Hello,

We run robotics lessons for pupils aged eight and up, and we need our own programmable classroom robot: a small two-wheeled cube with an LED-matrix face. It arrives as a kit. Pupils build it in class with one cross-head screwdriver and no soldering. We expect to take 1,000 a year, and to ask for changes after the first school year. We aim to pay about €75 per kit.

It drives on tables and printed mats, indoors, in rooms up to 35 °C. It should reach at least 0.25 m/s, follow the 15 mm black lines on our mats, and notice a wall about half a metre ahead. The face shows simple pictures, and the top should glow in colours that the whole class can see. Please leave connections for at least three more plug-in modules.

Our lessons draw about 3.3 W on average, and the robot must run for two hours on that. It recharges overnight, within 10 hours, from the USB-C outlets in our trolleys (5 V, 0.5 A). One switch that is reachable from outside must stop the drives.

Each robot is stored in a tray cell 105 mm square and 95 mm high, and should weigh no more than 300 g.

Children are not gentle. They lean on the top with about 50 N, hold a wheel while it is driving, and knock the robot off tables 0.75 m high. The battery must come through such a fall unharmed. Pupils should open the top by hand with a squeeze of 40 N or less, but a 50 N grip round the body must not drop the underside.

Kind regards,
Head of Teaching Materials

The designer's answer:

## What the classroom asks of a small cube

The tray cell sets the size. With wheels outside the body and a face in front, a 73 mm cube leaves room on every side. I estimate 245 g, or 2.4 N. Driving loads are therefore small, and children set the real ones: 50 N on the top, a wheel held while its motor stalls, a squeezing hand, and a fall with 0.245 × 9.81 × 0.75 = 1.8 J.

## Three points on the table

An axle under the middle would need a support in front and another behind. A stiff body on four points rocks on an uneven mat and unloads a wheel. I put the axle 23 mm behind the centre and one 12 mm steel ball 20.3 mm ahead of it, so all three points touch even on an uneven mat.

With the mass near the centre, the wheels carry 20.3/43.3 = 47% of the weight, or about 0.56 N each. The 50 mm tyres reach 11.5 mm behind the body, which the cell allows.

## Drives that need no driver board

A bare gearmotor needs a driver on the main board. A continuous-rotation micro servo brings its own H-bridge and plugs in with three wires, which suits both the price and the pupils. Standard servos, about 40 mm along the shaft, would need 80 mm for a pair, and the body is 69.4 mm wide inside. Two micro servos fit tail to tail with 15 mm between them.

At 110 rpm the robot runs at π × 50 × 110/60 = 288 mm/s. The tyre slips at about 0.56 N, which is 0.014 N m at a 25 mm radius. The servo gives 0.07 N m steadily and 0.22 N m at stall, so grip is the limit.

The servo's bush is the only wheel bearing. Separate bearings would add cost and parts. With 50 N pressed on the edge of the top, right over one wheel, that wheel takes about 44 N, 6.9 mm outside the bush. On the hollow brass shaft that gives 44 × 6.9/7.4 = 41 MPa, which brass bears easily.

## Holding two servos with one screw

Each servo is lowered in 4 mm inboard and slid outward, so that its shaft enters the axle hole. A channel-shaped bracket between the tails then holds both down. It stands 0.5 mm above its seat until its screw draws it down, so its 2 mm webs and flanges act as springs.

A held wheel tips its servo about one end of the case, 10.7 mm from the middle of the clamp, so it takes 220/10.7 = 21 N to keep the servo flat. I estimate 15 N, with a scatter from 7 to 22 N, so a servo may lift slightly until the spring has stretched enough to hold it. A hand on the top pushes a servo up with as much as 44 N, more than the spring holds. Feet on the middle shell, 0.2 mm above the servo collars, take that load.

## Three shells instead of a box

One box under a lid would be 57 mm deep, with the drives and their plugs at the bottom. I cut the cube into three shells of 24.4, 32.6 and 16 mm instead: drives, electronics and light. Each lies open while it is being built.

Long catches on both sides join the shells. Their barbs reach 0.6 mm into the bottom shell's walls and 0.45 mm into the middle shell's. The smaller barb lets a pinch in the finger recesses free the lid. At the lower seam, the middle shell's 4 mm side walls and 6 mm rib keep a squeeze from reaching the catches. Longer stops at the front of the bottom shell keep out a middle shell that is turned round.

## Printing at a thousand a year

There are eight different plastic pieces. If a simple mould costs €3,000, eight of them add €24 to each kit in the first year, and next year's changes would cost moulds again. Filament printing in PLA needs no tooling and roughly 100 g of cheap material.

It also sets the shapes. The bottom shell prints floor down, the middle shell and lid top down, and the face front down. The bracket stands on end, so that its layers follow the bends. Thread-forming screws make their own threads in the plastic. Only the tyre needs a mould; it is a silicone ring of 6.4 mm cord, stretched about 2% into the wheel's groove.

## Eyes, mouth and line sensors

Two ultrasonic cans measure distance and serve as the eyes. Below them, 8 × 8 pixels shine through a closed 0.8 mm skin, each from its own light well. At full white the pixels would draw 64 × 15 mA = 0.96 A just behind PLA. A limiter on the board passes 0.25 A, and a thermal switch cuts the pixels at 45 °C.

Two reflex sensors look through windows whose inner edges are 16.4 mm apart, so a 15 mm line passes between them. The lid carries a ring of twelve pixels under its 1.8 mm top.

## Energy and wiring

Two hours at 3.3 W need 6.6 Wh. A 1,800 mAh lithium pack holds 3.7 × 1.8 = 6.7 Wh. The peak is about 13.4 W, or 4.4 A at half charge and 4.8 A nearly flat, within the pack's 5.4 A. A boost converter keeps the 5 V rail steady, and the master switch at the rear cuts it.

From USB, 0.3 A into the cell takes 1.8/0.3 = 6 h plus the slow end of the charge, about 7 h in all.

The pack lies low under the main board in a cover, away from the radio antenna at the board's front edge. A pupil's screwdriver could slip through a honeycomb into the cell, so the cover's floor is closed, for less than 2 g more. A foam pad presses it down with 10 kPa × 576 mm² = 6 N. In a fall on the lid, a lip on the cover and the battery socket keep the pack off the pins above.

The main board has eleven module sockets, and seven are used. Ground and 5 V sit on the same pins in all of them, so a lead in the wrong socket does no harm. No cable crosses a moving joint.

## Building and opening it

Pupils fit the servos, bracket, line sensors, ball and wheels to the bottom shell. The main board and battery go into the middle shell from below. The four lower leads are plugged in with the shells side by side, and then the shells click together.

The face slides down two dovetail grooves, and the lid traps it. The lid's cable has a loop, so the lid can be lifted before it is unplugged. All screws have cross recesses.

## Check against the brief

- **Size:** met; about 90 × 95 × 84 mm over wheels, tyres and face.
- **Mass:** met by estimate, 245 g; to be weighed.
- **Speed:** 0.29 m/s at the servo's rated speed; to be tested under load.
- **Two hours:** missed with an aged cell. A new one gives 2.0 h on paper, with no reserve for ageing; to be tested. The pack must be larger, sized from its maker's ageing data, and must still fit and charge within 10 hours.
- **Charging:** about 7 h by calculation; to be tested.
- **Stop switch:** met; its lever reaches 1.1 mm into a dish in the rear wall and opens the supply of both servos.
- **Spare connections:** met, four.
- **Simple pictures:** met, with 8 × 8 colour pixels.
- **One screwdriver, no soldering for pupils:** met.
- **Line following:** to be tested. The sensors sit 13.6 mm above the mat, near the end of their range.
- **Wall at half a metre, glow of the top:** to be tested.
- **50 N on the top:** the shaft holds; the printed seats are to be tested.
- **Held wheel:** to be tested. The clamp may let a servo lift slightly, so its spring must be made stiffer, to give 21 N even at the low end of its scatter and after the PLA has crept. A stalled motor turns 5 V × 0.8 A = 4 W into heat, and nothing but the master switch cuts it off; how long it bears that must be worked out before release.
- **Squeezes:** to be tested. I estimate 22 to 34 N to free the lid and at least 76 N to free the underside.
- **Fall from 0.75 m:** to be tested.
- **35 °C rooms:** to be tested with the matrix at full brightness. PLA won't survive a hot car.
- **Price:** not costed. Printing without moulds, servos with built-in drivers and a plain ball serve it.

I accept some trade-offs. Without encoders, the robot's straight line depends on trimming two servos. The caster cage clears the table by only 1.4 mm and covers part of the inner indicator slots. The reset, boot and mute buttons need the lid off. Driving onto a mat stays open: if it is thicker than 1.4 mm, its edge meets the cage before the ball, so I must still ask the buyer for the thickness.

## A lid that lets go

A child who carries it by the lid may pinch it open and drop the rest. A cord that unhooks, shorter than the cable's loop, must tie the lid to the middle shell; its anchors are to be tested with a sudden drop. Until then, a safe lift by the lid is missed. Still to be worked out are the cord's length, a hook that a child can undo but a jolt can't, anchors that bear the jerk, and a way past the cables.

The model that follows still lacks the cord, the larger pack and the stiffer clamp. No pupil should get a robot without the cord, and the series waits for the pack and the clamp.

design.py (build123d, millimetres) builds the pieces and their assembly, and ends with product, the parts list, where each made piece names the folder of its shop programs. Its other words: bodies: what moves as one, the first standing still; joins: how the copies of a body hold; joints: a tree, each at 0 in the pose drawn; holds_by: the pair that keeps a setting, or hand, or load; rolls: how it runs on the floor; cables: drawn only; order: each copy with the way it comes from, and how far; show: about six seconds of the product at work; along: threaded on before the wire is fixed; yearly: how many are made in a year; spec: the ratings, loads, sizes and flows of such a product; turn: leaves its place by turning; drives: what moves each axis. Part 1 of 2:

FILE: design.py
"""Two-wheeled classroom robot: a faceted cube of printed shells with an LED-matrix face."""
import collections
import functools
import itertools
import math

from build123d import *


# ---- Cube. The shells, the face and the battery cover have their origin on the floor under the cube's centre.
CUBE = 73
BEVEL = 5.1  # all twelve edges; each corner is a hexagonal facet
WALL = 1.8
UNDER = 11  # ground clearance
BOTTOM_H, MIDDLE_H = 24.4, 32.6
HALF = CUBE / 2
FLAT = HALF - BEVEL
INNER = HALF - WALL
LOW_SEAM = UNDER + BOTTOM_H
HIGH_SEAM = LOW_SEAM + MIDDLE_H
TOP = UNDER + CUBE
FIT, LEAD_IN = 0.2, 0.4  # play between printed pieces, and the chamfer at the mouth of a seat
EMBLEM_D, EMBLEM_CORE_D, EMBLEM_DEEP = 31, 27, 0.8
EMBLEM_WEB = 0.6  # ties the emblem's core to the lid's first layers

# ---- Finger recesses and catches, alike at both seams
GRIP_L, GRIP_DEEP = 32.4, 1
GRIP_UP, GRIP_KNEE, GRIP_TOP_L = 6.3, 1.8, 26.8
GRIP_DOWN, GRIP_CORNER = 2.2, 1
CATCH_L, CATCH_T, CATCH_DROP, CATCH_ROOT, GRIP_BACK = 33, 1.4, 5.3, 1, 0.5  # behind the lid's recess the wall is the catch's spring
BARB, LID_BARB, BARB_L, BARB_AT, BARB_PLAY, BARB_LAND = 0.6, 0.45, 20, 2.4, 0.1, 0.3
BARB_HOLD = 40  # the holding face leans this far from upright, so that a pull parts the shells
STOP_L, STOP_W, STOP_H = 3, 1.8, 2  # blocks at the ends of each catch
KEY_L = 9  # the bottom shell's front stops are this long: a middle shell that is turned round stands on them with its feet
GUIDE_Y, GUIDE_L, GUIDE_T, GUIDE_DROP, GUIDE_PLAY = 26.5, 4, 2.4, 4, 0.15  # rigid tabs that locate the lid sideways
SIDE_WALL, RIM_W, RIM_H = 4, 6, 6  # the middle shell's side walls and the rib along their lower edge bear a hand's grip
CHUTE_L, CHUTE_DROP = 9, 3  # where the thick wall steps back to let a plug from below pass the main board
WALL_SLIT = 1  # frees the bottom shell's wall, which is the lower catch's spring, from the servo's block

# ---- Thread-forming screws and the M2 wheel bolts
SCREW_D, PILOT_D, CLEAR_D, HEAD_ROOM_D, BOSS_D = 2, 1.6, 2.3, 4.4, 5
SHORT, LONG, STUBBY, BOLT_L = 6, 8, 4, 8
TIP_ROOM, PILOT_SINK = 0.6, 0.3

# ---- Wheels
TYRE_D, CORD = 50, 6.4
AXLE_Y, AXLE_Z = 23, TYRE_D / 2
WHEEL_X, WHEEL_W, WHEEL_D = 37.2, 7.8, 43.6  # inner face, width, rim
RIM_EDGE, GROOVE_R, GROOVE_FLANK, TYRE_STRETCH = 0.4, 3.1, 33, 0.4
BOLT_BORE, BOLT_LEAD, BOLT_SEAT = 5, 0.5, 3.4
SIDE_HOLE_D = 7.3
AXLE_HOLE_D = 8.2  # behind the wheel; clears the horn's hub by 0.8
HORN_HUB_D, HORN_HUB_L, HORN_T = 6.6, 2.4, 1.8
HORN_ARMS = [(17, 5.4, 3.4), (8.5, 3.8, 3.4)]  # reach, root width, tip width of the long and the short pair
HORN_PIN_D, HORN_PIN_PITCH = 1, 2

# ---- Micro servo with metal gears, in the SG90 case: z is its output axis, z = 0 the underside of its ears
SERVO_L, SERVO_W, SERVO_UP, SERVO_DOWN, SERVO_NOSE = 22.8, 12.2, 6.8, 15.9, 6.1
EARS_L, EAR_T, EAR_PITCH, EAR_HOLE = 32.3, 2.5, 27.8, 2
COLLAR_D, COLLAR_H, GEAR_CAP_D, GEAR_CAP_AT = 11.6, 4, 5.6, 6.6
SPLINE_D, SPLINE_ROOT_D, SPLINE_TEETH, SPLINE_H, SHAFT_SUNK, TAP_DEEP = 4.8, 4.3, 21, 3, 5, 6.5
LEAD_UP = 4  # the lead leaves this far above the case's bottom
SPLINE_TOP = SERVO_UP + COLLAR_H + SPLINE_H
EARS_X = WHEEL_X - SPLINE_TOP
SERVO_FRONT, SERVO_REAR = AXLE_Y + SERVO_NOSE - SERVO_L, AXLE_Y + SERVO_NOSE
SERVO_BED, SERVO_TOP = AXLE_Z - SERVO_W / 2, AXLE_Z + SERVO_W / 2
SERVO_RIBS, RIB_T = (13.5, 21), 2
FOOT_W, FOOT_T = 6, RIM_W - WALL  # the middle shell's foot over each servo's collar
EAR_BLOCK_TOP = SERVO_TOP - 1.5
BRACKET_L, BRACKET_T, BRACKET_SPAN, BRACKET_CORNER = 21, 3, 36, 2
BRACKET_WALL = 2  # webs and flanges are thinner than the base, and are the clamp's spring
BRACKET_DRAW = 0.5  # the bracket rests on the servos this far over its seat, and its screw draws it down
JAW_W, JAW_H = 2, 1.8  # the ridge at each flange's tip that presses on the case
BRACKET_Y, BRACKET_Z = 17, SERVO_BED + BRACKET_DRAW
BRACKET_HALF = EARS_X - SERVO_DOWN - FIT / 2

# ---- Caster
BALL_D, BALL_Y, BALL_PLAY = 12, -20.3, 0.3
CAGE_W, CAGE_L, CAGE_FLANGE_L, CAGE_FLANGE_T, CAGE_H, CAGE_BEVEL = 15.4, 14, 22, 2.2, 9.6, 1.5
CAGE_MOUTH_D, CAGE_SCREWS, CAGE_WINDOW_W, CAGE_WINDOW_H = 9.5, 16.6, 3.4, 5.4
SEAT_D, SEAT_ANGLE, SEAT_BORE = 6.7, 100, 4.6  # the ball bears all round in a countersink, on the solid wall of a bore through the spine

# ---- Floor and line sensors
PCB_T, PCB_HOLE = 1.6, 2.2
FLOOR_HOLE_D, FLOOR_HOLE_PITCH, FLOOR_HOLE_DEEP = 2, 29, 11
LINE_X, LINE_Z, LINE_W, LINE_FRONT, LINE_REAR = 13.3, UNDER + 9.6, 14, -31.4, 5.4
LINE_EYE_Y, LINE_TRIM_Y, LINE_SCREW_Y, LINE_SOCKET_Y = -26.9, -20.8, -13.7, (-2.8, 2.8)
WINDOW_L, WINDOW_W, TRIM_HOLE_D, LAMP_SLOT_W, LAMP_SLOT_L, LAMP_OFF = 10.2, 4.9, 4.4, 2.1, 4.4, 5.4
RAIL_T, RAIL_TOP, RAIL_REAR, LEDGE_W, LEDGE_FRONT = 1.6, LINE_Z + 0.8, 1, 0.9, -16
REFLEX_L, REFLEX_W, REFLEX_H, REFLEX_LENS_D, REFLEX_LENS_PITCH = 10.2, 5.8, 7, 3, 4.4  # Vishay TCRT5000
REFLEX_PINS, REFLEX_HOLE, REFLEX_CLIPS, REFLEX_CLIP_HOLE = (5.5, 2.54), 1, 3.8, 2.5

# ---- Face
FACE_BACK, FACE_FRONT = -HALF - FIT / 2, -HALF - 10
FACE_LOW, FACE_HIGH = UNDER + FIT, HIGH_SEAM - FIT / 2
FACE_INSET, CHIN_W, CHIN_H = 10.3, 5.7, 9.6
FACE_LAND = 0.3  # blunts the mask's rear edge to one bead
EYE_X, EYE_Z, EYE_SINK_D, BROW_D = 13.5, UNDER + 42.4, 19.5, 25
CAN_D, CAN_H, CAN_SUNK, CAN_RIM, CAN_PINS, CAN_HOLLOW = 16, 12, 1.5, 1.1, 10, 1.2
CAN_PIN_D, CAN_PIN_HOLE = 0.7, 1
MESH_SUNK, MESH_PITCH, MESH_WIRE, CONE_D, CONE_H, CONE_SUNK = 1, 0.8, 0.2, 8.4, 2, 2.4
TENON_X, TENON_NECK, DOVETAIL, DOVETAIL_LAND = 29.6, 1, 2.5, 1.6
SONAR_L, SONAR_W, SONAR_HOLES, SONAR_SOCKET_Y = 48.4, 22.8, (43, 17.4), 5.5
SONAR_FRONT = FACE_FRONT + CAN_SUNK + CAN_H
PIN_ROOM = 2.2  # on the side of a board away from its socket, for the socket's pins
DOTS, DOT_PITCH, MOUTH_Z = 8, 3.55, UNDER + 17
SKIN, WELL, WELL_DEEP, MATRIX_SUNK = 0.8, 2.6, 3.2, 4.3  # light wells behind the closed skin
MATRIX_L, MATRIX_W, MATRIX_HOLES, MATRIX_R = 37.2, 30, (32, 24.8), 2.6
MATRIX_T, MATRIX_SCREW_D, MATRIX_PILOT_D = 0.8, 1.6, 1.3  # a thin board and small screws, which grip two diameters of the mask
MARGIN_L, MARGIN_W = 18, 4.4  # room for the matrix's capacitors and socket pins

# ---- Middle shell, main board and battery
BULKHEAD_Y, BULKHEAD_CORNER = -27.6, 4
NOTCH_W, NOTCH_TOP_W, NOTCH_CORNER, NICHE_W, NICHE_DEEP = 16, 26, 2.5, 19, 0.6
NOTCH_KNEE, NOTCH_Z, NICHE_Z = HIGH_SEAM - 4, HIGH_SEAM - 11, HIGH_SEAM - 16
MAIN_W, MAIN_FRONT, MAIN_REAR, MAIN_R, MAIN_TOP = 55, -23.4, 33, 3, HIGH_SEAM - 8
MAIN_Z = MAIN_TOP - PCB_T
LUG_X, LUG_Y, LUG_D, LUG_FOOT = 21, (-20.5, 30), 6, 14
SHELF_W, SHELF_T = 5, 2
ROW_X, ROW_Y, ROW_PITCH = 22, -12.4, 6.8
USB_Y, USB_W, USB_H, USB_L, USB_SHEET = 30.5, 8.94, 3.26, 7.35, 0.3  # USB Type-C receptacle
USB_TONGUE, USB_WINDOW = (6.7, 0.7), (12.6, 6.8)  # the window takes a Type-C plug's body
SWITCH_X, SWITCH_Y, SWITCH_WINDOW, SWITCH_DISH = 12.4, 30.2, (7, 4), 1.2  # the lever stands in a dish for a fingertip
SWITCH_L, SWITCH_W, SWITCH_H, LEVER_L, LEVER_W, LEVER_T, SWITCH_TRAVEL = 8.6, 4.4, 4.4, 4, 2, 1.5, 2
SWITCH_PIN_PITCH, SWITCH_PIN_HOLE, SWITCH_LEG_PITCH, SWITCH_LEG_HOLE = 2, 0.9, 8.2, 1.5
LAMP_X, LAMP_Y, LAMP_PITCH, LAMPS = -13.1, 31, 1.55, 6  # four for the charge level, one for charging and one for USB power
LAMP_WINDOW = (9.6, 4)
# The pack lies across the robot, low and to the rear, 15 from the radio's antenna at the main board's front edge
PACK_W, PACK_L, PACK_T = 34, 47, 10  # a cell of 45, and 2 for its folded protection board
PACK_Y, PACK_Z, PACK_PLAY, PACK_R = 9, 38, 0.5, 3
LIP_W, PACK_TILT = 4, 40  # the pack goes in tilted, with its front edge under a lip of the cover
PAD_W, PAD_L, PAD_T, PAD_Y = 16, 36, 15, 4  # soft foam, squeezed by 30%: it presses with 6 N, and hardly more when the cell swells
PACK_SOCKET, PACK_LEAD_X = (-14.6, 20), 21.5
COVER_T, COVER_H, COVER_BEVEL, COVER_LUG_D, COVER_LUG_T = 1.6, 15, 1, 6.6, 2
COVER_Z = PACK_Z - COVER_T
COVER_X = PACK_L / 2 + PACK_PLAY + COVER_T
TAB_H, TAB_IN, SILL_W, SILL_DROP = 5, 1.2, 7, 2.4  # the cover's end walls run forward into two slots of the bulkhead
CLIP_Y = (ROW_Y + 3 * ROW_PITCH, ROW_Y + 5 * ROW_PITCH)  # a clip under the socket of each line sensor and each servo
CLIP_W, CLIP_GAP, CLIP_MOUTH, CLIP_T, CLIP_H = 4, 1.4, 1, 1.2, 6

# ---- Light board in the lid
RING_W, RING_R, RING_HOLES, RING_TOP, RING_SOCKET_Y = 49, 4, 42, TOP - 6, 9
RING_LEDS, RING_LED_R = 12, 20

# ---- JST sockets and plugs: PH for the modules, XH for the battery. A socket's origin is the middle of its pin row, on the board.
# end: from the last pin; front, back, high, floor, mated: across and along the plug; side_y, side_z, side_tail: of the side-entry type
Series = collections.namedtuple("Series", "name amps pitch pin hole end front back high wall floor mated key side_y side_z side_tail")
PH = Series("PH", 2, 2, 0.5, 0.75, 1.95, 2.8, 1.7, 6, 0.55, 1.4, 8, 1.6, -0.25, 3, 1.35)
XH = Series("XH", 3, 2.5, 0.64, 0.95, 2.45, 3.4, 2.35, 7, 0.8, 2, 9.8, 1.6, -2.2, 3.75, 2.3)
SERIES = {3: PH, 4: PH, 5: XH}  # by the number of pins
PIN_TAIL, PLUG_GRIP = 3.4, 0.02
WIRE_D, PACK_WIRE_D = 1.1, 1.3

# Sockets of each board: reference, pins, x, y, turn, on the underside, side entry
SOCKETS = {
    "Main board": [
        *[(f"J{k + 1}", 4 if k < 2 else 3, ROW_X, ROW_Y + k * ROW_PITCH, 0, False, False) for k in range(6)],
        *[(f"J{k + 6}", 4 if k < 2 else 3, -ROW_X, ROW_Y + k * ROW_PITCH, 0, False, False) for k in range(1, 6)],
        ("BT1", 5, *PACK_SOCKET, 90, True, True)],
    "Light board": [("J1", 3, 0, RING_SOCKET_Y, 180, True, True)],
    "Sonar board": [("J1", 4, 0, SONAR_SOCKET_Y, 180, True, True)],
    "Matrix board": [("J1", 4, -MATRIX_HOLES[0] / 2, 0, 90, True, True)],
    "Line board": [(f"J{k + 1}", 3, 0, y, 0, True, False) for k, y in enumerate(LINE_SOCKET_Y)],
}
SIDES = (-1, 1)
ON_BASE = (Align.CENTER, Align.CENTER, Align.MIN)
HANGING = (Align.CENTER, Align.CENTER, Align.MAX)
FLIP, FACING_REAR = Rot(180, 0, 0), Rot(-90, 0, 0)


def corners(width, length):
    return [(sx * width / 2, sy * length / 2) for sx in SIDES for sy in SIDES]


MOUNTS = {
    "Main board": [(s * LUG_X, y) for y in LUG_Y for s in SIDES],
    "Light board": corners(RING_HOLES, RING_HOLES),
    "Sonar board": corners(*SONAR_HOLES),
    "Matrix board": corners(*MATRIX_HOLES),
    "Line board": [(0, LINE_SCREW_Y)],
}
# Outline of each board: width, length, y of its middle, corner radius, thickness
OUTLINES = {
    "Main board": (MAIN_W, MAIN_REAR - MAIN_FRONT, (MAIN_REAR + MAIN_FRONT) / 2, MAIN_R, PCB_T),
    "Light board": (RING_W, RING_W, 0, RING_R, PCB_T),
    "Sonar board": (SONAR_L, SONAR_W, 0, 1.5, PCB_T),
    "Matrix board": (MATRIX_L, MATRIX_W, 0, MATRIX_R, MATRIX_T),
    "Line board": (LINE_W, LINE_REAR - LINE_FRONT, (LINE_REAR + LINE_FRONT) / 2, 1.5, PCB_T),
}


def block(xs, ys, zs, mode=Mode.ADD):
    """A box between two values on each axis."""
    with Locations((sum(xs) / 2, sum(ys) / 2, sum(zs) / 2)):
        Box(abs(xs[1] - xs[0]), abs(ys[1] - ys[0]), abs(zs[1] - zs[0]), mode=mode)


def pilots(places, depth):
    """Holes for thread-forming screws; the z of each place points out of its hole."""
    with Locations(*places):
        CounterSinkHole(PILOT_D / 2, PILOT_D / 2 + PILOT_SINK, depth, counter_sink_angle=90)


def outline(plane, points):
    """A closed polygon on a plane."""
    with BuildSketch(plane) as sketch:
        with BuildLine():
            Polyline(*points, close=True)
        make_face()
    return sketch.sketch


def both_sides(points):
    """The whole outline from its right half."""
    return [*points, *[(-u, v) for u, v in reversed(points)]]


def clipped(width, length, corner):
    """A rectangle with its corners cut at 45 degrees."""
    x, y = width / 2, length / 2
    return both_sides([(x - corner, -y), (x, corner - y), (x, y - corner), (x - corner, y)])


def upright(y):
    """The plane across the robot at y, with x to the right and z up; its normal points forward."""
    return Plane.XZ.offset(-y)


@functools.cache
def faceted_cube(inset):
    """The body's skin, or the room inside it."""
    centre = Vector(0, 0, UNDER + HALF)
    with BuildPart() as cube:
        with Locations(centre):
            Box(CUBE - 2 * inset, CUBE - 2 * inset, CUBE - 2 * inset)
        for way in itertools.product((-1, 0, 1), repeat=3):
            axes = sum(map(abs, way))
            if axes > 1:
                reach = (CUBE - BEVEL if axes == 2 else 3 * FLAT) / math.sqrt(axes) - inset
                normal = Vector(way).normalized()
                split(bisect_by=Plane(centre + normal * reach, z_dir=normal), keep=Keep.BOTTOM)
    return cube.part


def add_catches(seam, reach):
    """On the shell above a seam: a finger recess each side, and behind it the catch that hangs into the shell below, with a barb of that reach."""
    face, back, slope = INNER - FIT, INNER - FIT - CATCH_T, math.tan(math.radians(BARB_HOLD))
    tip, end = seam - BARB_AT - BARB_PLAY - reach / slope, seam - CATCH_DROP
    catch = [(INNER, seam), (INNER, seam + GRIP_UP + GRIP_BACK), (INNER - GRIP_BACK, seam + GRIP_UP), (INNER - GRIP_BACK, seam + CATCH_ROOT + INNER - GRIP_BACK - back),
             (back, seam + CATCH_ROOT), (back, end), (face - LEAD_IN, end), (face, end + LEAD_IN), (face, seam)]
    barb = [(face, end + LEAD_IN), (INNER + reach, tip - BARB_LAND), (INNER + reach, tip), (face, tip + (reach + FIT) / slope)]
    recess = both_sides([(GRIP_L / 2, seam - GRIP_DEEP), (GRIP_L / 2, seam + GRIP_KNEE), (GRIP_TOP_L / 2, seam + GRIP_UP)])
    for s in SIDES:
        extrude(outline(Plane.YZ.offset(s * HALF), recess), GRIP_DEEP * math.sqrt(2), dir=(-s, 0, -1), mode=Mode.SUBTRACT)
        extrude(outline(Plane.XZ, [(s * x, z) for x, z in catch]), CATCH_L / 2, both=True)
        extrude(outline(Plane.XZ, [(s * x, z) for x, z in barb]), BARB_L / 2, both=True)


def add_keepers(seam, reach, front_stop=STOP_L):
    """On the shell below a seam: the lower half of each recess, a groove for the barb and a stop at each end of the catch."""
    lip, deep = seam - BARB_AT, reach + FIT / 2
    root = lip - deep / math.tan(math.radians(BARB_HOLD))
    groove = [(INNER, lip), (INNER + deep, root), (INNER + deep, root - BARB_LAND - FIT), (INNER, seam - CATCH_DROP)]
    recess = both_sides([(GRIP_L / 2 - GRIP_CORNER, seam - GRIP_DOWN), (GRIP_L / 2, seam - GRIP_DOWN + GRIP_CORNER), (GRIP_L / 2, seam + GRIP_DEEP)])
    stop = [(INNER, seam), (INNER - STOP_W, seam), (INNER - STOP_W, seam - STOP_H), (INNER, seam - STOP_H - STOP_W)]
    for s in SIDES:
        extrude(outline(Plane.YZ.offset(s * HALF), recess), GRIP_DEEP * math.sqrt(2), dir=(-s, 0, 1), mode=Mode.SUBTRACT)
        extrude(outline(Plane.XZ, [(s * x, z) for x, z in groove]), BARB_L / 2 + 2 * FIT, both=True, mode=Mode.SUBTRACT)
        for end, length in zip(SIDES, (front_stop, STOP_L)):
            extrude(outline(upright(end * (CATCH_L / 2 + FIT)), [(s * x, z) for x, z in stop]), length, dir=(0, end, 0))


def make_bottom():
    bay_in, bay_out = LINE_X - LINE_W / 2 - FIT, LINE_X + LINE_W / 2 + FIT
    ear_face = EARS_X + EAR_T + FIT / 2
    with BuildPart() as bottom:
        # spine, with the seat of the servo bracket and the servos' tails
        block((-bay_in, bay_in), (-HALF, SERVO_FRONT - FIT), (UNDER, RAIL_TOP))
        block((-BRACKET_HALF - RIB_T, BRACKET_HALF + RIB_T), (SERVO_FRONT - FIT, SERVO_REAR), (UNDER, SERVO_BED))
        for s in SIDES:
            # bay of a line sensor: outer rail, two ledges and the screw's boss on a cross rib
            block((s * bay_out, s * (bay_out + RAIL_T)), (-HALF, RAIL_REAR), (UNDER, RAIL_TOP))
            for x0, x1 in ((bay_in, bay_in + LEDGE_W), (bay_out - LEDGE_W, bay_out)):
                block((s * x0, s * x1), (LEDGE_FRONT, RAIL_REAR), (UNDER, LINE_Z))
            block((s * bay_in, s * bay_out), (LINE_SCREW_Y - RAIL_T / 2, LINE_SCREW_Y + RAIL_T / 2), (UNDER, LINE_Z - PIN_ROOM))
            with Locations((s * LINE_X, LINE_SCREW_Y, UNDER)):
                Cylinder(BOSS_D / 2, LINE_Z - UNDER, align=ON_BASE)
            # servo bed, and the blocks that its ears and ends bear on
            for x in SERVO_RIBS:
                block((s * (x - RIB_T / 2), s * (x + RIB_T / 2)), (SERVO_FRONT - FIT, HALF), (UNDER, SERVO_BED))
            block((s * ear_face, s * (INNER - FIT - CATCH_T - WALL_SLIT)), (FIT - SERVO_FRONT, SERVO_FRONT - FIT), (UNDER, EAR_BLOCK_TOP))
            for end in SIDES:
                block((s * ear_face, s * HALF), (end * (SERVO_REAR + FIT), end * HALF), (UNDER, EAR_BLOCK_TOP))
        for top in (RAIL_TOP, EAR_BLOCK_TOP):
            chamfer(bottom.edges().filter_by_position(Axis.Z, top - FIT / 2, top + FIT / 2).filter_by(Plane.XY), LEAD_IN)
        add(faceted_cube(0), mode=Mode.INTERSECT)
        add(faceted_cube(0) - faceted_cube(WALL))
        split(bisect_by=Plane.XY.offset(LOW_SEAM), keep=Keep.BOTTOM)
        add_keepers(LOW_SEAM, BARB, KEY_L)
        # axle holes at the rear, accessory holes at the front
        for s in SIDES:
            with BuildSketch(Plane.YZ.offset(s * HALF)):
                for y, d in ((AXLE_Y, AXLE_HOLE_D), (-AXLE_Y, SIDE_HOLE_D)):
                    with Locations((y, AXLE_Z)):
                        Circle(d / 2)
            extrude(amount=-s * WALL, mode=Mode.SUBTRACT)
        # windows of the line sensors, their trimmers and lamps
        with BuildSketch(Plane.XY.offset(UNDER)):
            with Locations((-LINE_X, 0), (LINE_X, 0)):
                with Locations((0, LINE_EYE_Y)):
                    Rectangle(WINDOW_L, WINDOW_W)
                with Locations((0, LINE_TRIM_Y)):
                    Circle(TRIM_HOLE_D / 2)
                with Locations((-LAMP_OFF, LINE_TRIM_Y), (LAMP_OFF, LINE_TRIM_Y)):
                    SlotOverall(LAMP_SLOT_L, LAMP_SLOT_W, rotation=90)
        extrude(amount=WALL, mode=Mode.SUBTRACT)
        with BuildSketch(Plane.XY.offset(UNDER)):
            with GridLocations(FLOOR_HOLE_PITCH, 0, 3, 1):
                Circle(FLOOR_HOLE_D / 2)
        extrude(amount=FLOOR_HOLE_DEEP, mode=Mode.SUBTRACT)
        # the ball's thrust seat
        with Locations(Pos(0, BALL_Y, UNDER) * FLIP):
            CounterSinkHole(SEAT_BORE / 2, SEAT_D / 2, RAIL_TOP - UNDER, counter_sink_angle=SEAT_ANGLE)
        pilots([Pos(0, BALL_Y + s * CAGE_SCREWS / 2, UNDER) * FLIP for s in SIDES], FLOOR_HOLE_DEEP)
        pilots([Pos(s * LINE_X, LINE_SCREW_Y, LINE_Z) for s in SIDES], SHORT - PCB_T + TIP_ROOM)
        pilots([Pos(0, BRACKET_Y, SERVO_BED)], LONG - BRACKET_T + TIP_ROOM)
    return bottom.part


def make_middle():
    groove_x, groove_y = TENON_X + DOVETAIL, -HALF + TENON_NECK + DOVETAIL
    run = BULKHEAD_Y - groove_y - DOVETAIL_LAND
    room_front, room_bevel = BULKHEAD_Y + WALL, BEVEL - WALL * (2 - math.sqrt(2))
    outside = both_sides([(groove_x - run, BULKHEAD_Y), (groove_x, groove_y + DOVETAIL_LAND), (groove_x, groove_y), (TENON_X, -HALF + TENON_NECK),
                          (TENON_X, -HALF), (FLAT, -HALF), (HALF, -FLAT), (HALF, FLAT), (FLAT, HALF)])
    inside = both_sides([(INNER - BULKHEAD_CORNER, room_front), (INNER, room_front + BULKHEAD_CORNER), (INNER, INNER - room_bevel), (INNER - room_bevel, INNER)])
    notch = both_sides([(NOTCH_W / 2 - NOTCH_CORNER, NOTCH_Z), (NOTCH_W / 2, NOTCH_Z + NOTCH_CORNER), (NOTCH_W / 2, NOTCH_KNEE), (NOTCH_TOP_W / 2, HIGH_SEAM)])
    with BuildPart() as middle:
        extrude(outline(Plane.XY.offset(LOW_SEAM), outside), MIDDLE_H, dir=(0, 0, 1))
        extrude(outline(Plane.XY.offset(LOW_SEAM), inside), MIDDLE_H, dir=(0, 0, 1), mode=Mode.SUBTRACT)
        # thick side walls, up to under the lid's catches, with a rib along their lower edge
        lining, rib, top = HALF - SIDE_WALL, HALF - RIM_W, HIGH_SEAM - CATCH_DROP - FIT
        side = [(INNER, LOW_SEAM), (INNER, top), (lining, top - SIDE_WALL + WALL), (lining, LOW_SEAM + RIM_H + RIM_W - SIDE_WALL), (rib, LOW_SEAM + RIM_H), (rib, LOW_SEAM)]
        chute = [(INNER, top), (INNER, MAIN_Z - CHUTE_DROP), (lining, MAIN_Z - CHUTE_DROP - SIDE_WALL + WALL), (lining, top)]
        for s in SIDES:
            extrude(outline(upright(room_front), [(s * x, z) for x, z in side]), INNER - room_bevel / 2 - room_front, dir=(0, 1, 0))
            extrude(outline(upright(room_front + BULKHEAD_CORNER), [(s * x, z) for x, z in chute]), CHUTE_L, dir=(0, 1, 0), mode=Mode.SUBTRACT)
        # four lugs that the main board hangs under, and the shelf over its USB port and switch
        with BuildSketch(Plane.XY.offset(MAIN_TOP)):
            with Locations(*MOUNTS["Main board"]):
                Circle(LUG_D / 2)
            for s in SIDES:
                with Locations((s * LUG_X, room_front)):
                    Polygon((-LUG_FOOT / 2, 0), (LUG_FOOT / 2, 0), (LUG_D / 2, LUG_Y[0] - room_front), (-LUG_D / 2, LUG_Y[0] - room_front), align=None)
                with Locations((s * LUG_X, (LUG_Y[1] + INNER) / 2)):
                    Rectangle(LUG_D, INNER - LUG_Y[1])
        extrude(amount=HIGH_SEAM - MAIN_TOP)
        block((-LUG_X + LUG_D / 2, LUG_X - LUG_D / 2), (INNER - SHELF_W, INNER), (HIGH_SEAM - SHELF_T, HIGH_SEAM))
        pilots([Pos(x, y, MAIN_TOP) * FLIP for x, y in MOUNTS["Main board"]], HIGH_SEAM - MAIN_TOP)
        # notch and niche for the distance sensor's socket
        extrude(outline(upright(BULKHEAD_Y), notch), WALL, dir=(0, 1, 0), mode=Mode.SUBTRACT)
        niche = [(BULKHEAD_Y, NOTCH_KNEE), (BULKHEAD_Y + NICHE_DEEP, NOTCH_KNEE), (BULKHEAD_Y + NICHE_DEEP, NICHE_Z + NICHE_DEEP), (BULKHEAD_Y, NICHE_Z)]
        extrude(outline(Plane.YZ, niche), NICHE_W / 2, both=True, mode=Mode.SUBTRACT)
        for s in SIDES:
            # a slot for each tab of the battery cover, over a sill that reaches below the seam
            x = s * (COVER_X - COVER_T / 2)
            block((x - SILL_W / 2, x + SILL_W / 2), (BULKHEAD_Y, room_front), (LOW_SEAM - SILL_DROP, LOW_SEAM))
            block((x - COVER_T / 2 - FIT, x + COVER_T / 2 + FIT), (BULKHEAD_Y, room_front), (COVER_Z, COVER_Z + TAB_H + 2 * FIT), Mode.SUBTRACT)
            # a pocket in the corner post for the lid's front tab
            pocket = [(INNER, HIGH_SEAM), (INNER, HIGH_SEAM - GUIDE_DROP - FIT), (INNER - GUIDE_T - 2 * FIT, HIGH_SEAM - GUIDE_DROP - GUIDE_T - 3 * FIT), (INNER - GUIDE_T - 2 * FIT, HIGH_SEAM)]
            front = -GUIDE_Y - GUIDE_L / 2 - 2 * FIT
            extrude(outline(upright(front), [(s * x, z) for x, z in pocket]), room_front + BULKHEAD_CORNER - front, dir=(0, 1, 0), mode=Mode.SUBTRACT)
        # windows for the USB plug, the master switch and the charge lamps
        with BuildSketch(upright(HALF)):
            with Locations((0, MAIN_TOP + USB_H / 2)):
                RectangleRounded(*USB_WINDOW, 1.5)
            with Locations((SWITCH_X, MAIN_TOP + SWITCH_H / 2)):
                RectangleRounded(*SWITCH_WINDOW, 1)
            with Locations((LAMP_X, MAIN_TOP + LAMP_WINDOW[1] / 2)):
                RectangleRounded(*LAMP_WINDOW, 0.5)
        extrude(amount=WALL, mode=Mode.SUBTRACT)
        with BuildSketch(upright(HALF)):
            with Locations((SWITCH_X, MAIN_TOP + SWITCH_H / 2)):
                RectangleRounded(*(size + 2 * SWITCH_DISH for size in SWITCH_WINDOW), 1 + SWITCH_DISH)
        extrude(amount=SWITCH_DISH, taper=45, mode=Mode.SUBTRACT)
        # a hand on the lid bears through these feet on the servos, close to the wheels
        sole, toe = AXLE_Z + COLLAR_D / 2 + FIT, INNER - FOOT_T
        foot = [(toe, LOW_SEAM), (toe, sole), (INNER - FIT - LEAD_IN, sole), (INNER - FIT, sole + LEAD_IN), (INNER - FIT, LOW_SEAM)]
        for s in SIDES:
            extrude(outline(upright(AXLE_Y), [(s * x, z) for x, z in foot]), FOOT_W / 2, both=True)
        add_catches(LOW_SEAM, BARB)
        add_keepers(HIGH_SEAM, LID_BARB)
    return middle.part


def make_lid():
    face, back, end = INNER - GUIDE_PLAY, INNER - GUIDE_PLAY - GUIDE_T, HIGH_SEAM - GUIDE_DROP
    guide = [(INNER, HIGH_SEAM), (INNER, HIGH_SEAM + GUIDE_DROP + INNER - back), (back, HIGH_SEAM + GUIDE_DROP), (back, end),
             (face - 2 * LEAD_IN, end), (face, end + 3 * LEAD_IN), (face, HIGH_SEAM)]
    with BuildPart() as lid:
        add(faceted_cube(0))
        add(faceted_cube(WALL), mode=Mode.SUBTRACT)
        split(bisect_by=Plane.XY.offset(HIGH_SEAM), keep=Keep.TOP)
        add_catches(HIGH_SEAM, LID_BARB)
        for s, y in itertools.product(SIDES, (-GUIDE_Y, GUIDE_Y)):
            extrude(outline(upright(y), [(s * x, z) for x, z in guide]), GUIDE_L / 2, both=True)
        with Locations(*[(x, y, RING_TOP) for x, y in MOUNTS["Light board"]]):
            Cylinder(BOSS_D / 2, TOP - WALL - RING_TOP, align=ON_BASE)
        pilots([Pos(x, y, RING_TOP) * FLIP for x, y in MOUNTS["Light board"]], SHORT - PCB_T + TIP_ROOM)
        # the emblem's sunk ring
        with BuildSketch(Plane.XY.offset(TOP)):
            Circle(EMBLEM_D / 2)
            Circle(EMBLEM_CORE_D / 2, mode=Mode.SUBTRACT)
            Rectangle(EMBLEM_WEB, EMBLEM_D, align=(Align.CENTER, Align.MIN), mode=Mode.SUBTRACT)
        extrude(amount=-EMBLEM_DEEP, mode=Mode.SUBTRACT)
    return lid.part


def make_mask():
    depth = FACE_BACK - FACE_FRONT
    neck_x, neck_y = TENON_X - FIT, -HALF + TENON_NECK + FIT / 2
    rear = neck_y + DOVETAIL + DOVETAIL_LAND - 1.5 * FIT
    tenon = both_sides([(neck_x, FACE_BACK), (neck_x, neck_y), (neck_x + DOVETAIL, neck_y + DOVETAIL), (neck_x + DOVETAIL, rear)])
    eyes = [(s * EYE_X, EYE_Z) for s in SIDES]
    field, bore, mouth = DOTS * DOT_PITCH - (DOT_PITCH - WELL), CAN_D / 2 + FIT, FIT + LEAD_IN
    with BuildPart() as face:
        # the mask carries the cube's upright bevels on to its front
        loft([outline(upright(y), both_sides([(half - CHIN_W, FACE_LOW), (half, FACE_LOW + CHIN_H), (half, FACE_HIGH)]))
              for y, half in ((FACE_BACK, FLAT - FACE_LAND), (FACE_BACK - FACE_LAND, FLAT - FACE_LAND), (FACE_FRONT, FLAT - FACE_INSET))], ruled=True)
        with BuildSketch(upright(FACE_BACK)):
            with Locations(*eyes):
                Circle(BROW_D / 2)
        extrude(amount=depth)
        with BuildPart() as dovetail:
            extrude(outline(Plane.XY.offset(LOW_SEAM), tenon), FACE_HIGH - LOW_SEAM, dir=(0, 0, 1))
            chamfer(dovetail.edges().group_by(Axis.Z)[0].sort_by(Axis.Y)[1:], LEAD_IN)
        with Locations(upright(FACE_FRONT)):
            with Locations(*eyes):
                CounterSinkHole(bore, EYE_SINK_D / 2, rear - FACE_FRONT, counter_sink_angle=90)
        # seat of the distance sensor
        with BuildSketch(upright(SONAR_FRONT)):
            with Locations((0, EYE_Z)):
                Rectangle(SONAR_L + 2 * FIT, SONAR_W + 2 * FIT)
        extrude(amount=SONAR_FRONT - rear, mode=Mode.SUBTRACT)
        with BuildSketch(upright(rear)):
            with Locations((0, EYE_Z)):
                Rectangle(SONAR_L + 2 * mouth, SONAR_W + 2 * mouth)
        extrude(amount=LEAD_IN, taper=45, mode=Mode.SUBTRACT)
        with BuildSketch(upright(SONAR_FRONT)):
            with Locations((0, EYE_Z + SONAR_SOCKET_Y)):
                Rectangle(4 * PH.pitch, 2 * PH.pitch)
        extrude(amount=PIN_ROOM, mode=Mode.SUBTRACT)
        pilots([Pos(x, SONAR_FRONT, EYE_Z + z) * FACING_REAR for x, z in MOUNTS["Sonar board"]], SHORT - PCB_T + TIP_ROOM)
        with Locations(*[Pos(x, SONAR_FRONT, z) * FACING_REAR for x, z in eyes]):
            Cone(bore, bore + LEAD_IN, LEAD_IN, align=HANGING, mode=Mode.SUBTRACT)
        # seat of the matrix, with a light well for each dot
        with BuildSketch(upright(FACE_FRONT + MATRIX_SUNK)):
            with Locations((0, MOUTH_Z)):
                RectangleRounded(MATRIX_L + 2 * FIT, MATRIX_W + 2 * FIT, MATRIX_R + FIT)
        extrude(amount=FACE_FRONT + MATRIX_SUNK - rear, mode=Mode.SUBTRACT)
        with BuildSketch(upright(FACE_BACK)) as entry:
            with Locations((0, MOUTH_Z)):
                RectangleRounded(MATRIX_L + 2 * mouth, MATRIX_W + 2 * mouth, MATRIX_R + mouth)
        extrude(amount=LEAD_IN, taper=45, mode=Mode.SUBTRACT)
        extrude(entry.sketch, FACE_BACK - rear, mode=Mode.SUBTRACT)
        with BuildSketch(upright(FACE_FRONT + MATRIX_SUNK)):
            with Locations((0, MOUTH_Z)):
                Rectangle(field, field)
        extrude(amount=MATRIX_SUNK - WELL_DEEP, mode=Mode.SUBTRACT)
        with BuildSketch(upright(FACE_FRONT + MATRIX_SUNK)):
            with Locations(*[(s * (field + MARGIN_W) / 2, MOUTH_Z) for s in SIDES]):
                Rectangle(MARGIN_W - 1.2, MARGIN_L)
        extrude(amount=PIN_ROOM + PCB_T - MATRIX_T, mode=Mode.SUBTRACT)
        with BuildSketch(upright(FACE_FRONT + WELL_DEEP)):
            with Locations((0, MOUTH_Z)):
                with GridLocations(DOT_PITCH, DOT_PITCH, DOTS, DOTS):
                    Rectangle(WELL, WELL)
        extrude(amount=WELL_DEEP - SKIN, mode=Mode.SUBTRACT)
        with Locations(*[Pos(x, FACE_FRONT + MATRIX_SUNK, MOUTH_Z + z) * FACING_REAR for x, z in MOUNTS["Matrix board"]]):
            Cylinder(MATRIX_PILOT_D / 2, MATRIX_SUNK - TIP_ROOM, align=HANGING, mode=Mode.SUBTRACT)
    return face.part


def make_bracket():
    """Origin under the middle of its base."""
    jaw, web, tip = SERVO_TOP - BRACKET_Z, BRACKET_HALF - BRACKET_WALL, BRACKET_SPAN / 2
    high, top, edge = jaw + JAW_H, jaw + JAW_H + BRACKET_WALL, BRACKET_T / 3
    right = [(web - edge, BRACKET_T), (web, BRACKET_T + edge), (web, top - edge), (web + edge, top), (tip, top), (tip, jaw), (tip - JAW_W, jaw),
             (tip - JAW_W - JAW_H, high), (BRACKET_HALF + edge, high), (BRACKET_HALF, high - edge), (BRACKET_HALF, edge), (BRACKET_HALF - edge, 0)]
    with BuildPart() as bracket:
        extrude(outline(Plane.XZ, both_sides(right)), BRACKET_L / 2, both=True)
        extrude(outline(Plane.XY, clipped(BRACKET_SPAN, BRACKET_L, BRACKET_CORNER)), top, dir=(0, 0, 1), mode=Mode.INTERSECT)
        Hole(CLEAR_D / 2)
    return bracket.part

def make_battery_cover():
    room_l, room_w = PACK_L + 2 * PACK_PLAY, PACK_W + 2 * PACK_PLAY
    front, rim, seat = PACK_Y - room_w / 2, COVER_Z + COVER_H, MAIN_Z - COVER_LUG_T
    nose, posts = BULKHEAD_Y + WALL - TAB_IN, MOUNTS["Main board"][2:]
    cheek = [(front, COVER_Z), (front, rim), (front - COVER_T, rim), (nose + 2 * TAB_IN, COVER_Z + TAB_H), (nose + LEAD_IN, COVER_Z + TAB_H),
             (nose, COVER_Z + TAB_H - LEAD_IN), (nose, COVER_Z + LEAD_IN), (nose + LEAD_IN, COVER_Z)]
    lip = [(front - COVER_T, rim), (front + LIP_W, rim), (front + LIP_W, rim - LEAD_IN), (front, rim - LEAD_IN - LIP_W)]
    half = CLIP_W / 2
    clip = [(0, -half), (0, -half - CLIP_T), (CLIP_GAP + CLIP_T, -half - CLIP_T), (CLIP_GAP + CLIP_T, half + CLIP_T), (CLIP_GAP, half + CLIP_T),
            (CLIP_MOUTH, half + LEAD_IN), (CLIP_GAP, half), (CLIP_GAP, -half)]
    with BuildPart() as cover:
        extrude(outline(Plane((0, PACK_Y, COVER_Z)), clipped(2 * COVER_X, room_w + 2 * COVER_T, COVER_BEVEL)), COVER_H, dir=(0, 0, 1))
        chamfer(cover.faces().sort_by(Axis.Z)[0].edges().filter_by(Axis.X), COVER_BEVEL / 2)
        # a post for each of the main board's rear screws
        with Locations(*[(x, y, COVER_Z) for x, y in posts]):
            Cylinder(COVER_LUG_D / 2, MAIN_Z - COVER_Z, align=ON_BASE)
        for s in SIDES:
            # the end walls run forward as cheeks, whose tips rest in the bulkhead
            extrude(outline(Plane.YZ.offset(s * COVER_X), cheek), COVER_T, dir=(-s, 0, 0))
            # clips that keep the leads from the bottom shell out of the seam
            for y in CLIP_Y:
                extrude(outline(Plane.XY.offset(COVER_Z), [(s * (COVER_X + u), y - v) for u, v in clip]), CLIP_H, dir=(0, 0, 1))
        block((-room_l / 2, room_l / 2), (front, front + room_w), (PACK_Z, MAIN_Z), Mode.SUBTRACT)
        with BuildSketch(Plane((0, PACK_Y, rim))):
            Rectangle(room_l + 2 * LEAD_IN, room_w + 2 * LEAD_IN)
        extrude(amount=-LEAD_IN, taper=45, mode=Mode.SUBTRACT)
        # in a fall on the lid, this lip and the battery's socket keep the pack off the pins under the main board
        extrude(outline(Plane.YZ, lip), COVER_X, both=True)
        with Locations(*[(x, y, seat) for x, y in posts]):
            Cylinder(HEAD_ROOM_D / 2, seat - COVER_Z, align=HANGING, mode=Mode.SUBTRACT)
            Cylinder(CLEAR_D / 2, COVER_LUG_T, align=ON_BASE, mode=Mode.SUBTRACT)
    return cover.part


def make_caster_cage():
    """Origin in the middle of the face that bears on the bottom shell."""
    centre, room = BALL_D / 2 - UNDER, BALL_D / 2 + BALL_PLAY
    with BuildPart() as cage:
        for length, high in ((CAGE_FLANGE_L, CAGE_FLANGE_T), (CAGE_L, CAGE_H)):
            extrude(outline(Plane.XY, clipped(CAGE_W, length, CAGE_BEVEL)), high - CAGE_BEVEL, dir=(0, 0, -1))
            loft([outline(Plane.XY.offset(CAGE_BEVEL - high), clipped(CAGE_W, length, CAGE_BEVEL)),
                  outline(Plane.XY.offset(-high), clipped(CAGE_W - 2 * CAGE_BEVEL, length - 2 * CAGE_BEVEL, FIT))], ruled=True)
        with BuildSketch(Plane.XZ):
            with BuildLine():
                lip = centre - math.sqrt(room ** 2 - (CAGE_MOUTH_D / 2) ** 2)
                Polyline((CAGE_MOUTH_D / 2, lip), (CAGE_MOUTH_D / 2, -CAGE_H), (0, -CAGE_H), (0, 0), (room + LEAD_IN, 0), (room, -LEAD_IN), (room, centre))
                RadiusArc((room, centre), (CAGE_MOUTH_D / 2, lip), room)
            make_face()
        revolve(axis=Axis.Z, mode=Mode.SUBTRACT)
        with Locations(*[(0, s * CAGE_SCREWS / 2, -CAGE_FLANGE_T) for s in SIDES]):
            Cylinder(CLEAR_D / 2, CAGE_FLANGE_T, align=ON_BASE, mode=Mode.SUBTRACT)
            Cylinder(HEAD_ROOM_D / 2, CAGE_H, align=HANGING, mode=Mode.SUBTRACT)
        with BuildSketch(Plane.XZ):
            with Locations((0, -CAGE_FLANGE_T)):
                SlotOverall(2 * CAGE_WINDOW_H, CAGE_WINDOW_W, rotation=90)
                Rectangle(CAGE_W, CAGE_H, align=(Align.CENTER, Align.MIN), mode=Mode.SUBTRACT)
        extrude(amount=CAGE_L / 2, both=True, mode=Mode.SUBTRACT)
    return cage.part


def horn_outline(play):
    """The cross of the servo horn, or its pocket."""
    with BuildSketch() as cross:
        Circle(HORN_HUB_D / 2 + 3 * play)
        for turn, (reach, root, tip) in zip((0, 90), HORN_ARMS):
            end = reach - tip / 2
            Polygon((-end, -tip / 2 - play), (0, -root / 2 - play), (end, -tip / 2 - play), (end, tip / 2 + play), (0, root / 2 + play), (-end, tip / 2 + play), rotation=turn)
            with PolarLocations(end, 2, start_angle=turn):
                Circle(tip / 2 + play)
    return cross.sketch


def make_wheel():
    """Axis z, inner face on z = 0."""
    rim, root = WHEEL_D / 2, TYRE_D / 2 - CORD + TYRE_STRETCH
    section = [(CLEAR_D / 2, 0), (rim, 0), (rim, WHEEL_W - RIM_EDGE), (rim - RIM_EDGE, WHEEL_W), (BOLT_BORE / 2 + BOLT_LEAD, WHEEL_W),
               (BOLT_BORE / 2, WHEEL_W - BOLT_LEAD), (BOLT_BORE / 2, BOLT_SEAT + BOLT_LEAD), (HEAD_ROOM_D / 2, BOLT_SEAT), (CLEAR_D / 2, BOLT_SEAT)]
    with BuildPart() as wheel:
        revolve(outline(Plane.XZ, section), Axis.Z)
        # the tyre's round seat; its inner flank runs out straight, to print without support
        with BuildSketch(Plane.XZ):
            with Locations((root + GROOVE_R, WHEEL_W / 2)):
                Circle(GROOVE_R)
                Rectangle(GROOVE_R, GROOVE_R, rotation=-GROOVE_FLANK, align=(Align.MIN, Align.MAX))
        revolve(axis=Axis.Z, mode=Mode.SUBTRACT)
        extrude(horn_outline(FIT), HORN_T, dir=(0, 0, 1), mode=Mode.SUBTRACT)
        chamfer(wheel.faces().sort_by(Axis.Z)[0].inner_wires()[0].edges(), PILOT_SINK)
    return wheel.part


def make_tyre():
    with BuildPart() as tyre:
        Torus((TYRE_D - CORD) / 2, CORD / 2)
    return tyre.part


def socket_seat(socket):
    """Where a socket stands on its board."""
    _, _, x, y, turn, under, _ = socket
    return Pos(x, y, 0 if under else PCB_T) * Rot(0, 0, turn) * Rot(0, 180 * under, 0)


def pin_row(pins):
    return [(k - (pins - 1) / 2) * SERIES[pins].pitch for k in range(pins)]


def bare_board(name, more_holes=()):
    width, length, middle, radius, thickness = OUTLINES[name]
    with BuildPart() as board:
        with BuildSketch():
            with Locations((0, middle)):
                RectangleRounded(width, length, radius)
        extrude(amount=thickness)
        with Locations(*MOUNTS[name]):
            Hole(PCB_HOLE / 2)
        for socket in SOCKETS[name]:
            with Locations(*[(socket_seat(socket) * Pos(x, 0)).position for x in pin_row(socket[1])]):
                Hole(SERIES[socket[1]].hole / 2)
        for x, y, d in more_holes:
            with Locations((x, y)):
                Hole(d / 2)
    return board.part


def make_main_board():
    return bare_board("Main board", [(SWITCH_X + k * SWITCH_PIN_PITCH, SWITCH_Y, SWITCH_PIN_HOLE) for k in (-1, 0, 1)]
                      + [(SWITCH_X + s * SWITCH_LEG_PITCH / 2, SWITCH_Y, SWITCH_LEG_HOLE) for s in SIDES])


def make_light_board():
    return bare_board("Light board")


def make_sonar_board():
    return bare_board("Sonar board", [(s * EYE_X + t * CAN_PINS / 2, 0, CAN_PIN_HOLE) for s in SIDES for t in SIDES])


def make_matrix_board():
    return bare_board("Matrix board")


def make_line_board():
    return bare_board("Line board", [(x, LINE_EYE_Y + y, REFLEX_HOLE) for x, y in corners(*REFLEX_PINS)]
                      + [(0, LINE_EYE_Y + s * REFLEX_CLIPS / 2, REFLEX_CLIP_HOLE) for s in SIDES])


# ---- Bought parts
def spline_outline(play):
    radii = (SPLINE_D / 2 + play, SPLINE_ROOT_D / 2 + play)
    return [(radii[k % 2] * math.cos(k * math.pi / SPLINE_TEETH), radii[k % 2] * math.sin(k * math.pi / SPLINE_TEETH)) for k in range(2 * SPLINE_TEETH)]


def make_servo_case():
    middle = SERVO_NOSE - SERVO_L / 2
    with BuildPart() as case:
        with BuildSketch(Plane.XY.offset(-SERVO_DOWN)):
            with Locations((middle, 0)):
                RectangleRounded(SERVO_L, SERVO_W, 0.6)
        extrude(amount=SERVO_DOWN + SERVO_UP)
        with BuildSketch():
            with Locations((middle, 0)):
                RectangleRounded(EARS_L, SERVO_W, 1)
                with GridLocations(EAR_PITCH, 0, 2, 1):
                    Circle(EAR_HOLE / 2, mode=Mode.SUBTRACT)
                with GridLocations(EARS_L, 0, 2, 1):
                    Rectangle(EARS_L - EAR_PITCH, EAR_HOLE / 2, mode=Mode.SUBTRACT)
        extrude(amount=EAR_T)
        with BuildSketch(Plane.XY.offset(SERVO_UP)):
            Circle(COLLAR_D / 2)
            with Locations((-GEAR_CAP_AT, 0)):
                Circle(GEAR_CAP_D / 2)
        extrude(amount=COLLAR_H)
        with Locations((0, 0, SERVO_UP + COLLAR_H)):
            Cylinder(SPLINE_D / 2 + 0.03, SHAFT_SUNK, align=HANGING, mode=Mode.SUBTRACT)  # the output's bush
        with Locations((SERVO_NOSE, 0, LEAD_UP - SERVO_DOWN)):
            Box(2, 3 * WIRE_D + 0.6, WIRE_D + 0.6, mode=Mode.SUBTRACT)  # where the lead comes out
    return case.part


def make_servo_output():
    with BuildPart() as output:
        with Locations((0, 0, SPLINE_TOP - SPLINE_H)):
            Cylinder(SPLINE_D / 2, SHAFT_SUNK, align=HANGING)
        extrude(outline(Plane.XY.offset(SPLINE_TOP), spline_outline(0)), SPLINE_H, dir=(0, 0, -1))
        with Locations((0, 0, SPLINE_TOP)):
            Cylinder(SCREW_D / 2, TAP_DEEP, align=HANGING, mode=Mode.SUBTRACT)
    return output.part


def make_horn():
    """The end of the servo's spline meets it at z = 0."""
    with BuildPart() as horn:
        extrude(horn_outline(0), HORN_T, dir=(0, 0, 1))
        Cylinder(HORN_HUB_D / 2, HORN_HUB_L, align=HANGING)
        extrude(outline(Plane.XY, spline_outline(0.02)), HORN_HUB_L, dir=(0, 0, -1), mode=Mode.SUBTRACT)
        Hole(CLEAR_D / 2)
        for turn, (reach, _, tip), count in zip((0, 90), HORN_ARMS, (6, 2)):
            for k in range(count):
                with PolarLocations(reach - tip / 2 - k * HORN_PIN_PITCH, 2, start_angle=turn):
                    Hole(HORN_PIN_D / 2)
    return horn.part


def make_ball():
    with BuildPart() as ball:
        Sphere(BALL_D / 2)
    return ball.part


def make_battery():
    with BuildPart() as pack:
        Box(PACK_L, PACK_W, PACK_T, align=ON_BASE)
        fillet(pack.edges().filter_by(Axis.X), PACK_R)
        fillet(pack.faces().filter_by(Axis.X).edges(), 1)
    return pack.part


def make_pad():
    """As it sits, squeezed between the pack and the main board."""
    with BuildPart() as pad:
        Box(PAD_L, PAD_W, MAIN_Z - PACK_Z - PACK_T + 2 * FIT, align=ON_BASE)
    return pad.part


def make_can():
    """Open 40 kHz transducer: its aluminium can."""
    with BuildPart() as can:
        Cylinder(CAN_D / 2, CAN_H, align=ON_BASE)
        Hole(CAN_D / 2 - CAN_RIM)
        fillet(can.edges().group_by(Axis.Z)[-1], 0.4)
    return can.part


def make_can_core():
    """Its base with the two pins, its lining and the guard mesh."""
    bore, deck = CAN_D / 2 - CAN_RIM, CAN_H - CONE_SUNK - CONE_H
    bars = int(2 * bore / MESH_PITCH)
    with BuildPart() as core:
        with Locations((0, 0, CAN_HOLLOW)):
            Cylinder(bore, CAN_H - MESH_SUNK - CAN_HOLLOW, align=ON_BASE)
        with Locations((0, 0, deck)):
            Cylinder(bore - 2 * MESH_WIRE, CAN_H, align=ON_BASE, mode=Mode.SUBTRACT)
        with BuildSketch(Plane.XY.offset(CAN_H - MESH_SUNK)):
            with GridLocations(MESH_PITCH, 0, bars, 1):
                Rectangle(MESH_WIRE, CAN_D)
            with GridLocations(0, 2 * MESH_PITCH, 1, bars // 2):
                Rectangle(CAN_D, MESH_WIRE)
            Circle(bore - MESH_WIRE, mode=Mode.INTERSECT)
        extrude(amount=-MESH_WIRE)
        with Locations(*[(s * CAN_PINS / 2, 0, CAN_HOLLOW) for s in SIDES]):
            Cylinder(CAN_PIN_D / 2, CAN_HOLLOW + PIN_TAIL - 0.4, align=HANGING)
    return core.part


def make_can_cone():
    """Its resonator cone."""
    deck = CAN_H - CONE_SUNK - CONE_H
    with BuildPart() as cone:
        revolve(outline(Plane.XZ, [(0, deck), (1.2, deck), (CONE_D / 2, deck + CONE_H - 0.3), (CONE_D / 2, deck + CONE_H), (0, deck + 0.4)]), Axis.Z)
    return cone.part


def make_reflex_sensor():
    # without the two clips that snap into the board
    with BuildPart() as sensor:
        Box(REFLEX_L, REFLEX_W, REFLEX_H, align=ON_BASE)
        with Locations(*[(s * REFLEX_LENS_PITCH / 2, 0, REFLEX_H) for s in SIDES]):
            Box(REFLEX_LENS_D + 0.8, REFLEX_LENS_D + 0.8, REFLEX_LENS_D + 0.4, mode=Mode.SUBTRACT)
            with Locations((0, 0, -REFLEX_LENS_D / 2 - 0.3)):
                Sphere(REFLEX_LENS_D / 2)
        with Locations(*corners(*REFLEX_PINS)):
            Box(PH.pin, PH.pin, PIN_TAIL, align=HANGING)
    return sensor.part


def plug_seat(pins, side_entry):
    """Where a plug sits in its socket."""
    return Pos(0, SERIES[pins].side_y, SERIES[pins].side_z) * Rot(90, 0, 0) if side_entry else Location()


def make_socket(pins, side_entry=False):
    """JST header, upright or side-entry."""
    jst = SERIES[pins]
    half = (pins - 1) * jst.pitch / 2 + jst.end
    with BuildPart() as socket:
        with Locations(plug_seat(pins, side_entry)):
            block((-half, half), (-jst.side_z if side_entry else -jst.front, jst.back), (jst.side_y - jst.side_tail if side_entry else 0, jst.high))
            block((jst.wall - half, half - jst.wall), (jst.wall - jst.front, jst.back - jst.wall), (jst.floor, jst.high), Mode.SUBTRACT)
            block((-jst.key / 2 - 0.1, jst.key / 2 + 0.1), (0, jst.back), (jst.floor, jst.high), Mode.SUBTRACT)
            with Locations(*[(x, 0, jst.floor) for x in pin_row(pins)]):
                Box(jst.pin, jst.pin, jst.high - jst.floor - 1, align=ON_BASE)
        with Locations(*[(x, 0) for x in pin_row(pins)]):
            Box(jst.pin, jst.pin, PIN_TAIL, align=HANGING)
    return socket.part


def make_plug(pins):
    """JST crimp housing, with its key."""
    jst = SERIES[pins]
    half, across = (pins - 1) * jst.pitch / 2 + jst.end, (jst.wall - jst.front, jst.back - jst.wall)
    with BuildPart() as plug:
        block((jst.wall - PLUG_GRIP - half, half + PLUG_GRIP - jst.wall), across, (jst.floor, jst.mated))
        block((-jst.key / 2, jst.key / 2), (0, jst.back), (jst.floor + 1, jst.mated))
        block((-half, half), across, (jst.mated - 0.8, jst.mated))
        with Locations(*[(x, 0) for x in pin_row(pins)]):
            Box(jst.pin, jst.pin, jst.high - 0.8, align=ON_BASE, mode=Mode.SUBTRACT)
        with Locations(*[(x, 0, jst.mated) for x in pin_row(pins)]):
            Box(PACK_WIRE_D + 0.2, PACK_WIRE_D + 0.2, 1, align=HANGING, mode=Mode.SUBTRACT)
    return plug.part


def make_usb_socket():
    """Its mouth looks along +y."""
    # without the four shell legs that are soldered through the board
    with BuildPart() as usb:
        with BuildSketch(Plane.XZ):
            with Locations((0, USB_H / 2)):
                SlotOverall(USB_W, USB_H)
        extrude(amount=USB_L / 2, both=True)
        with BuildSketch(upright(USB_L / 2)):
            with Locations((0, USB_H / 2)):
                SlotOverall(USB_W - 2 * USB_SHEET, USB_H - 2 * USB_SHEET)
                Rectangle(*USB_TONGUE, mode=Mode.SUBTRACT)
        extrude(amount=USB_L - 1, mode=Mode.SUBTRACT)
    return usb.part


def make_switch_body():
    """Right-angle slide switch; its lever looks along +y."""
    with BuildPart() as body:
        Box(SWITCH_L, SWITCH_W, SWITCH_H, align=ON_BASE)
        with Locations((0, SWITCH_W / 2, SWITCH_H / 2)):
            Box(LEVER_W + SWITCH_TRAVEL, 2, LEVER_T + 0.1, mode=Mode.SUBTRACT)
        with GridLocations(SWITCH_PIN_PITCH, 0, 3, 1):
            Box(0.6, 0.4, PIN_TAIL, align=HANGING)
        with GridLocations(SWITCH_LEG_PITCH, 0, 2, 1):
            Box(0.3, 1.1, PIN_TAIL, align=HANGING)
    return body.part


def make_switch_lever():
    with BuildPart() as lever:
        block((-SWITCH_TRAVEL / 2 - LEVER_W / 2, -SWITCH_TRAVEL / 2 + LEVER_W / 2), (SWITCH_W / 2 - 0.95, SWITCH_W / 2 + LEVER_L),
              ((SWITCH_H - LEVER_T) / 2, (SWITCH_H + LEVER_T) / 2))
    return lever.part


def make_screw(length, head_d=3.8, point=1.6, d=SCREW_D):
    """Cross-recessed pan head; the thread is plain."""
    r, head, high = d / 2, head_d / 2, 0.8 * d
    with BuildPart() as screw:
        revolve(outline(Plane.XZ, [(0, -length), (max(r - point, 0.2), -length), (r, point - length), (r, 0), (head, 0), (head, high / 2), (head - 0.3 * d, high), (0, high)]), Axis.Z)
        with Locations((0, 0, high)):
            Box(d, d / 4, 0.9 * d, mode=Mode.SUBTRACT)
            Box(d / 4, d, 0.9 * d, mode=Mode.SUBTRACT)
    return screw.part


# ---- Places
def axle(side, x):
    """A frame on the axle whose z points outward and whose x points to the rear."""
    return Plane((side * x, AXLE_Y, AXLE_Z), x_dir=(0, 1, 0), z_dir=(side, 0, 0)).location


MAIN_AT = Pos(0, 0, MAIN_Z)
LIGHT_AT = Pos(0, 0, RING_TOP - PCB_T)
SONAR_AT = Pos(0, SONAR_FRONT + PCB_T, EYE_Z) * Rot(90, 0, 0)
MATRIX_AT = Pos(0, FACE_FRONT + MATRIX_SUNK + MATRIX_T, MOUTH_Z) * Rot(90, 0, 0)
LINE_AT = {s: Pos(s * LINE_X, 0, LINE_Z + PCB_T) * Rot(0, 180, 0) for s in SIDES}
BOARDS = {"Main board-1": MAIN_AT, "Light board-1": LIGHT_AT, "Sonar board-1": SONAR_AT, "Matrix board-1": MATRIX_AT,
          "Line board-1": LINE_AT[-1], "Line board-2": LINE_AT[1]}
FROM_BELOW, FROM_ABOVE = ("J4", "J6", "J9", "J11"), ("J1", "J7", "J8")
PLUGGED = {"Main board-1": (*FROM_BELOW, *FROM_ABOVE, "BT1")}  # the other boards have a plug in J1


def connectors():
    """Every socket and plug: by (board, reference), its copy's name and its place."""
    sockets, plugs, counts = {}, {}, {}

    def copy_of(piece):
        counts[piece] = counts.get(piece, 0) + 1
        return f"{piece}-{counts[piece]}"

    for board, place in BOARDS.items():
        for socket in SOCKETS[board.rpartition("-")[0]]:
            ref, pins, side_entry = socket[0], socket[1], socket[6]
            at = place * socket_seat(socket)
            sockets[board, ref] = (copy_of(f"{'Side socket' if side_entry else 'Socket'} {pins}P"), at)
            if ref in PLUGGED.get(board, ("J1",)):
                plugs[board, ref] = (copy_of(f"Plug {pins}P"), at * plug_seat(pins, side_entry))
    return sockets, plugs


SOCKET_AT, PLUG_AT = connectors()


def places(table, piece):
    return [at for name, at in table.values() if name.startswith(piece + "-")]


def screws_in(board, place):
    return [place * Pos(x, y) * FLIP for x, y in MOUNTS[board]]


# ---- Wiring: flat cables of black (ground), red (supply), blue and green (signals)
WIRE_COLOURS = ("black pvc", "#c0281e pvc", "#2b4fb5 pvc", "#1f9a5a pvc")
LAY = WIRE_D + 0.05  # from wire to wire in a flat cable
BEND = 3.8
CLIP_X = COVER_X + CLIP_GAP / 2
PACK_COLOURS = (WIRE_COLOURS[1], WIRE_COLOURS[0], "white pvc", WIRE_COLOURS[0], WIRE_COLOURS[1])  # plus, minus, thermistor, minus, plus


def at_plug(board, ref, leaving):
    """A cable's end in a plug: middle, direction, step from wire to wire."""
    plane, jst = Plane(PLUG_AT[board, ref][1]), XH if ref == "BT1" else PH
    return plane.origin + plane.z_dir * (jst.mated - 0.5), plane.z_dir * (1 if leaving else -1), plane.x_dir * jst.pitch
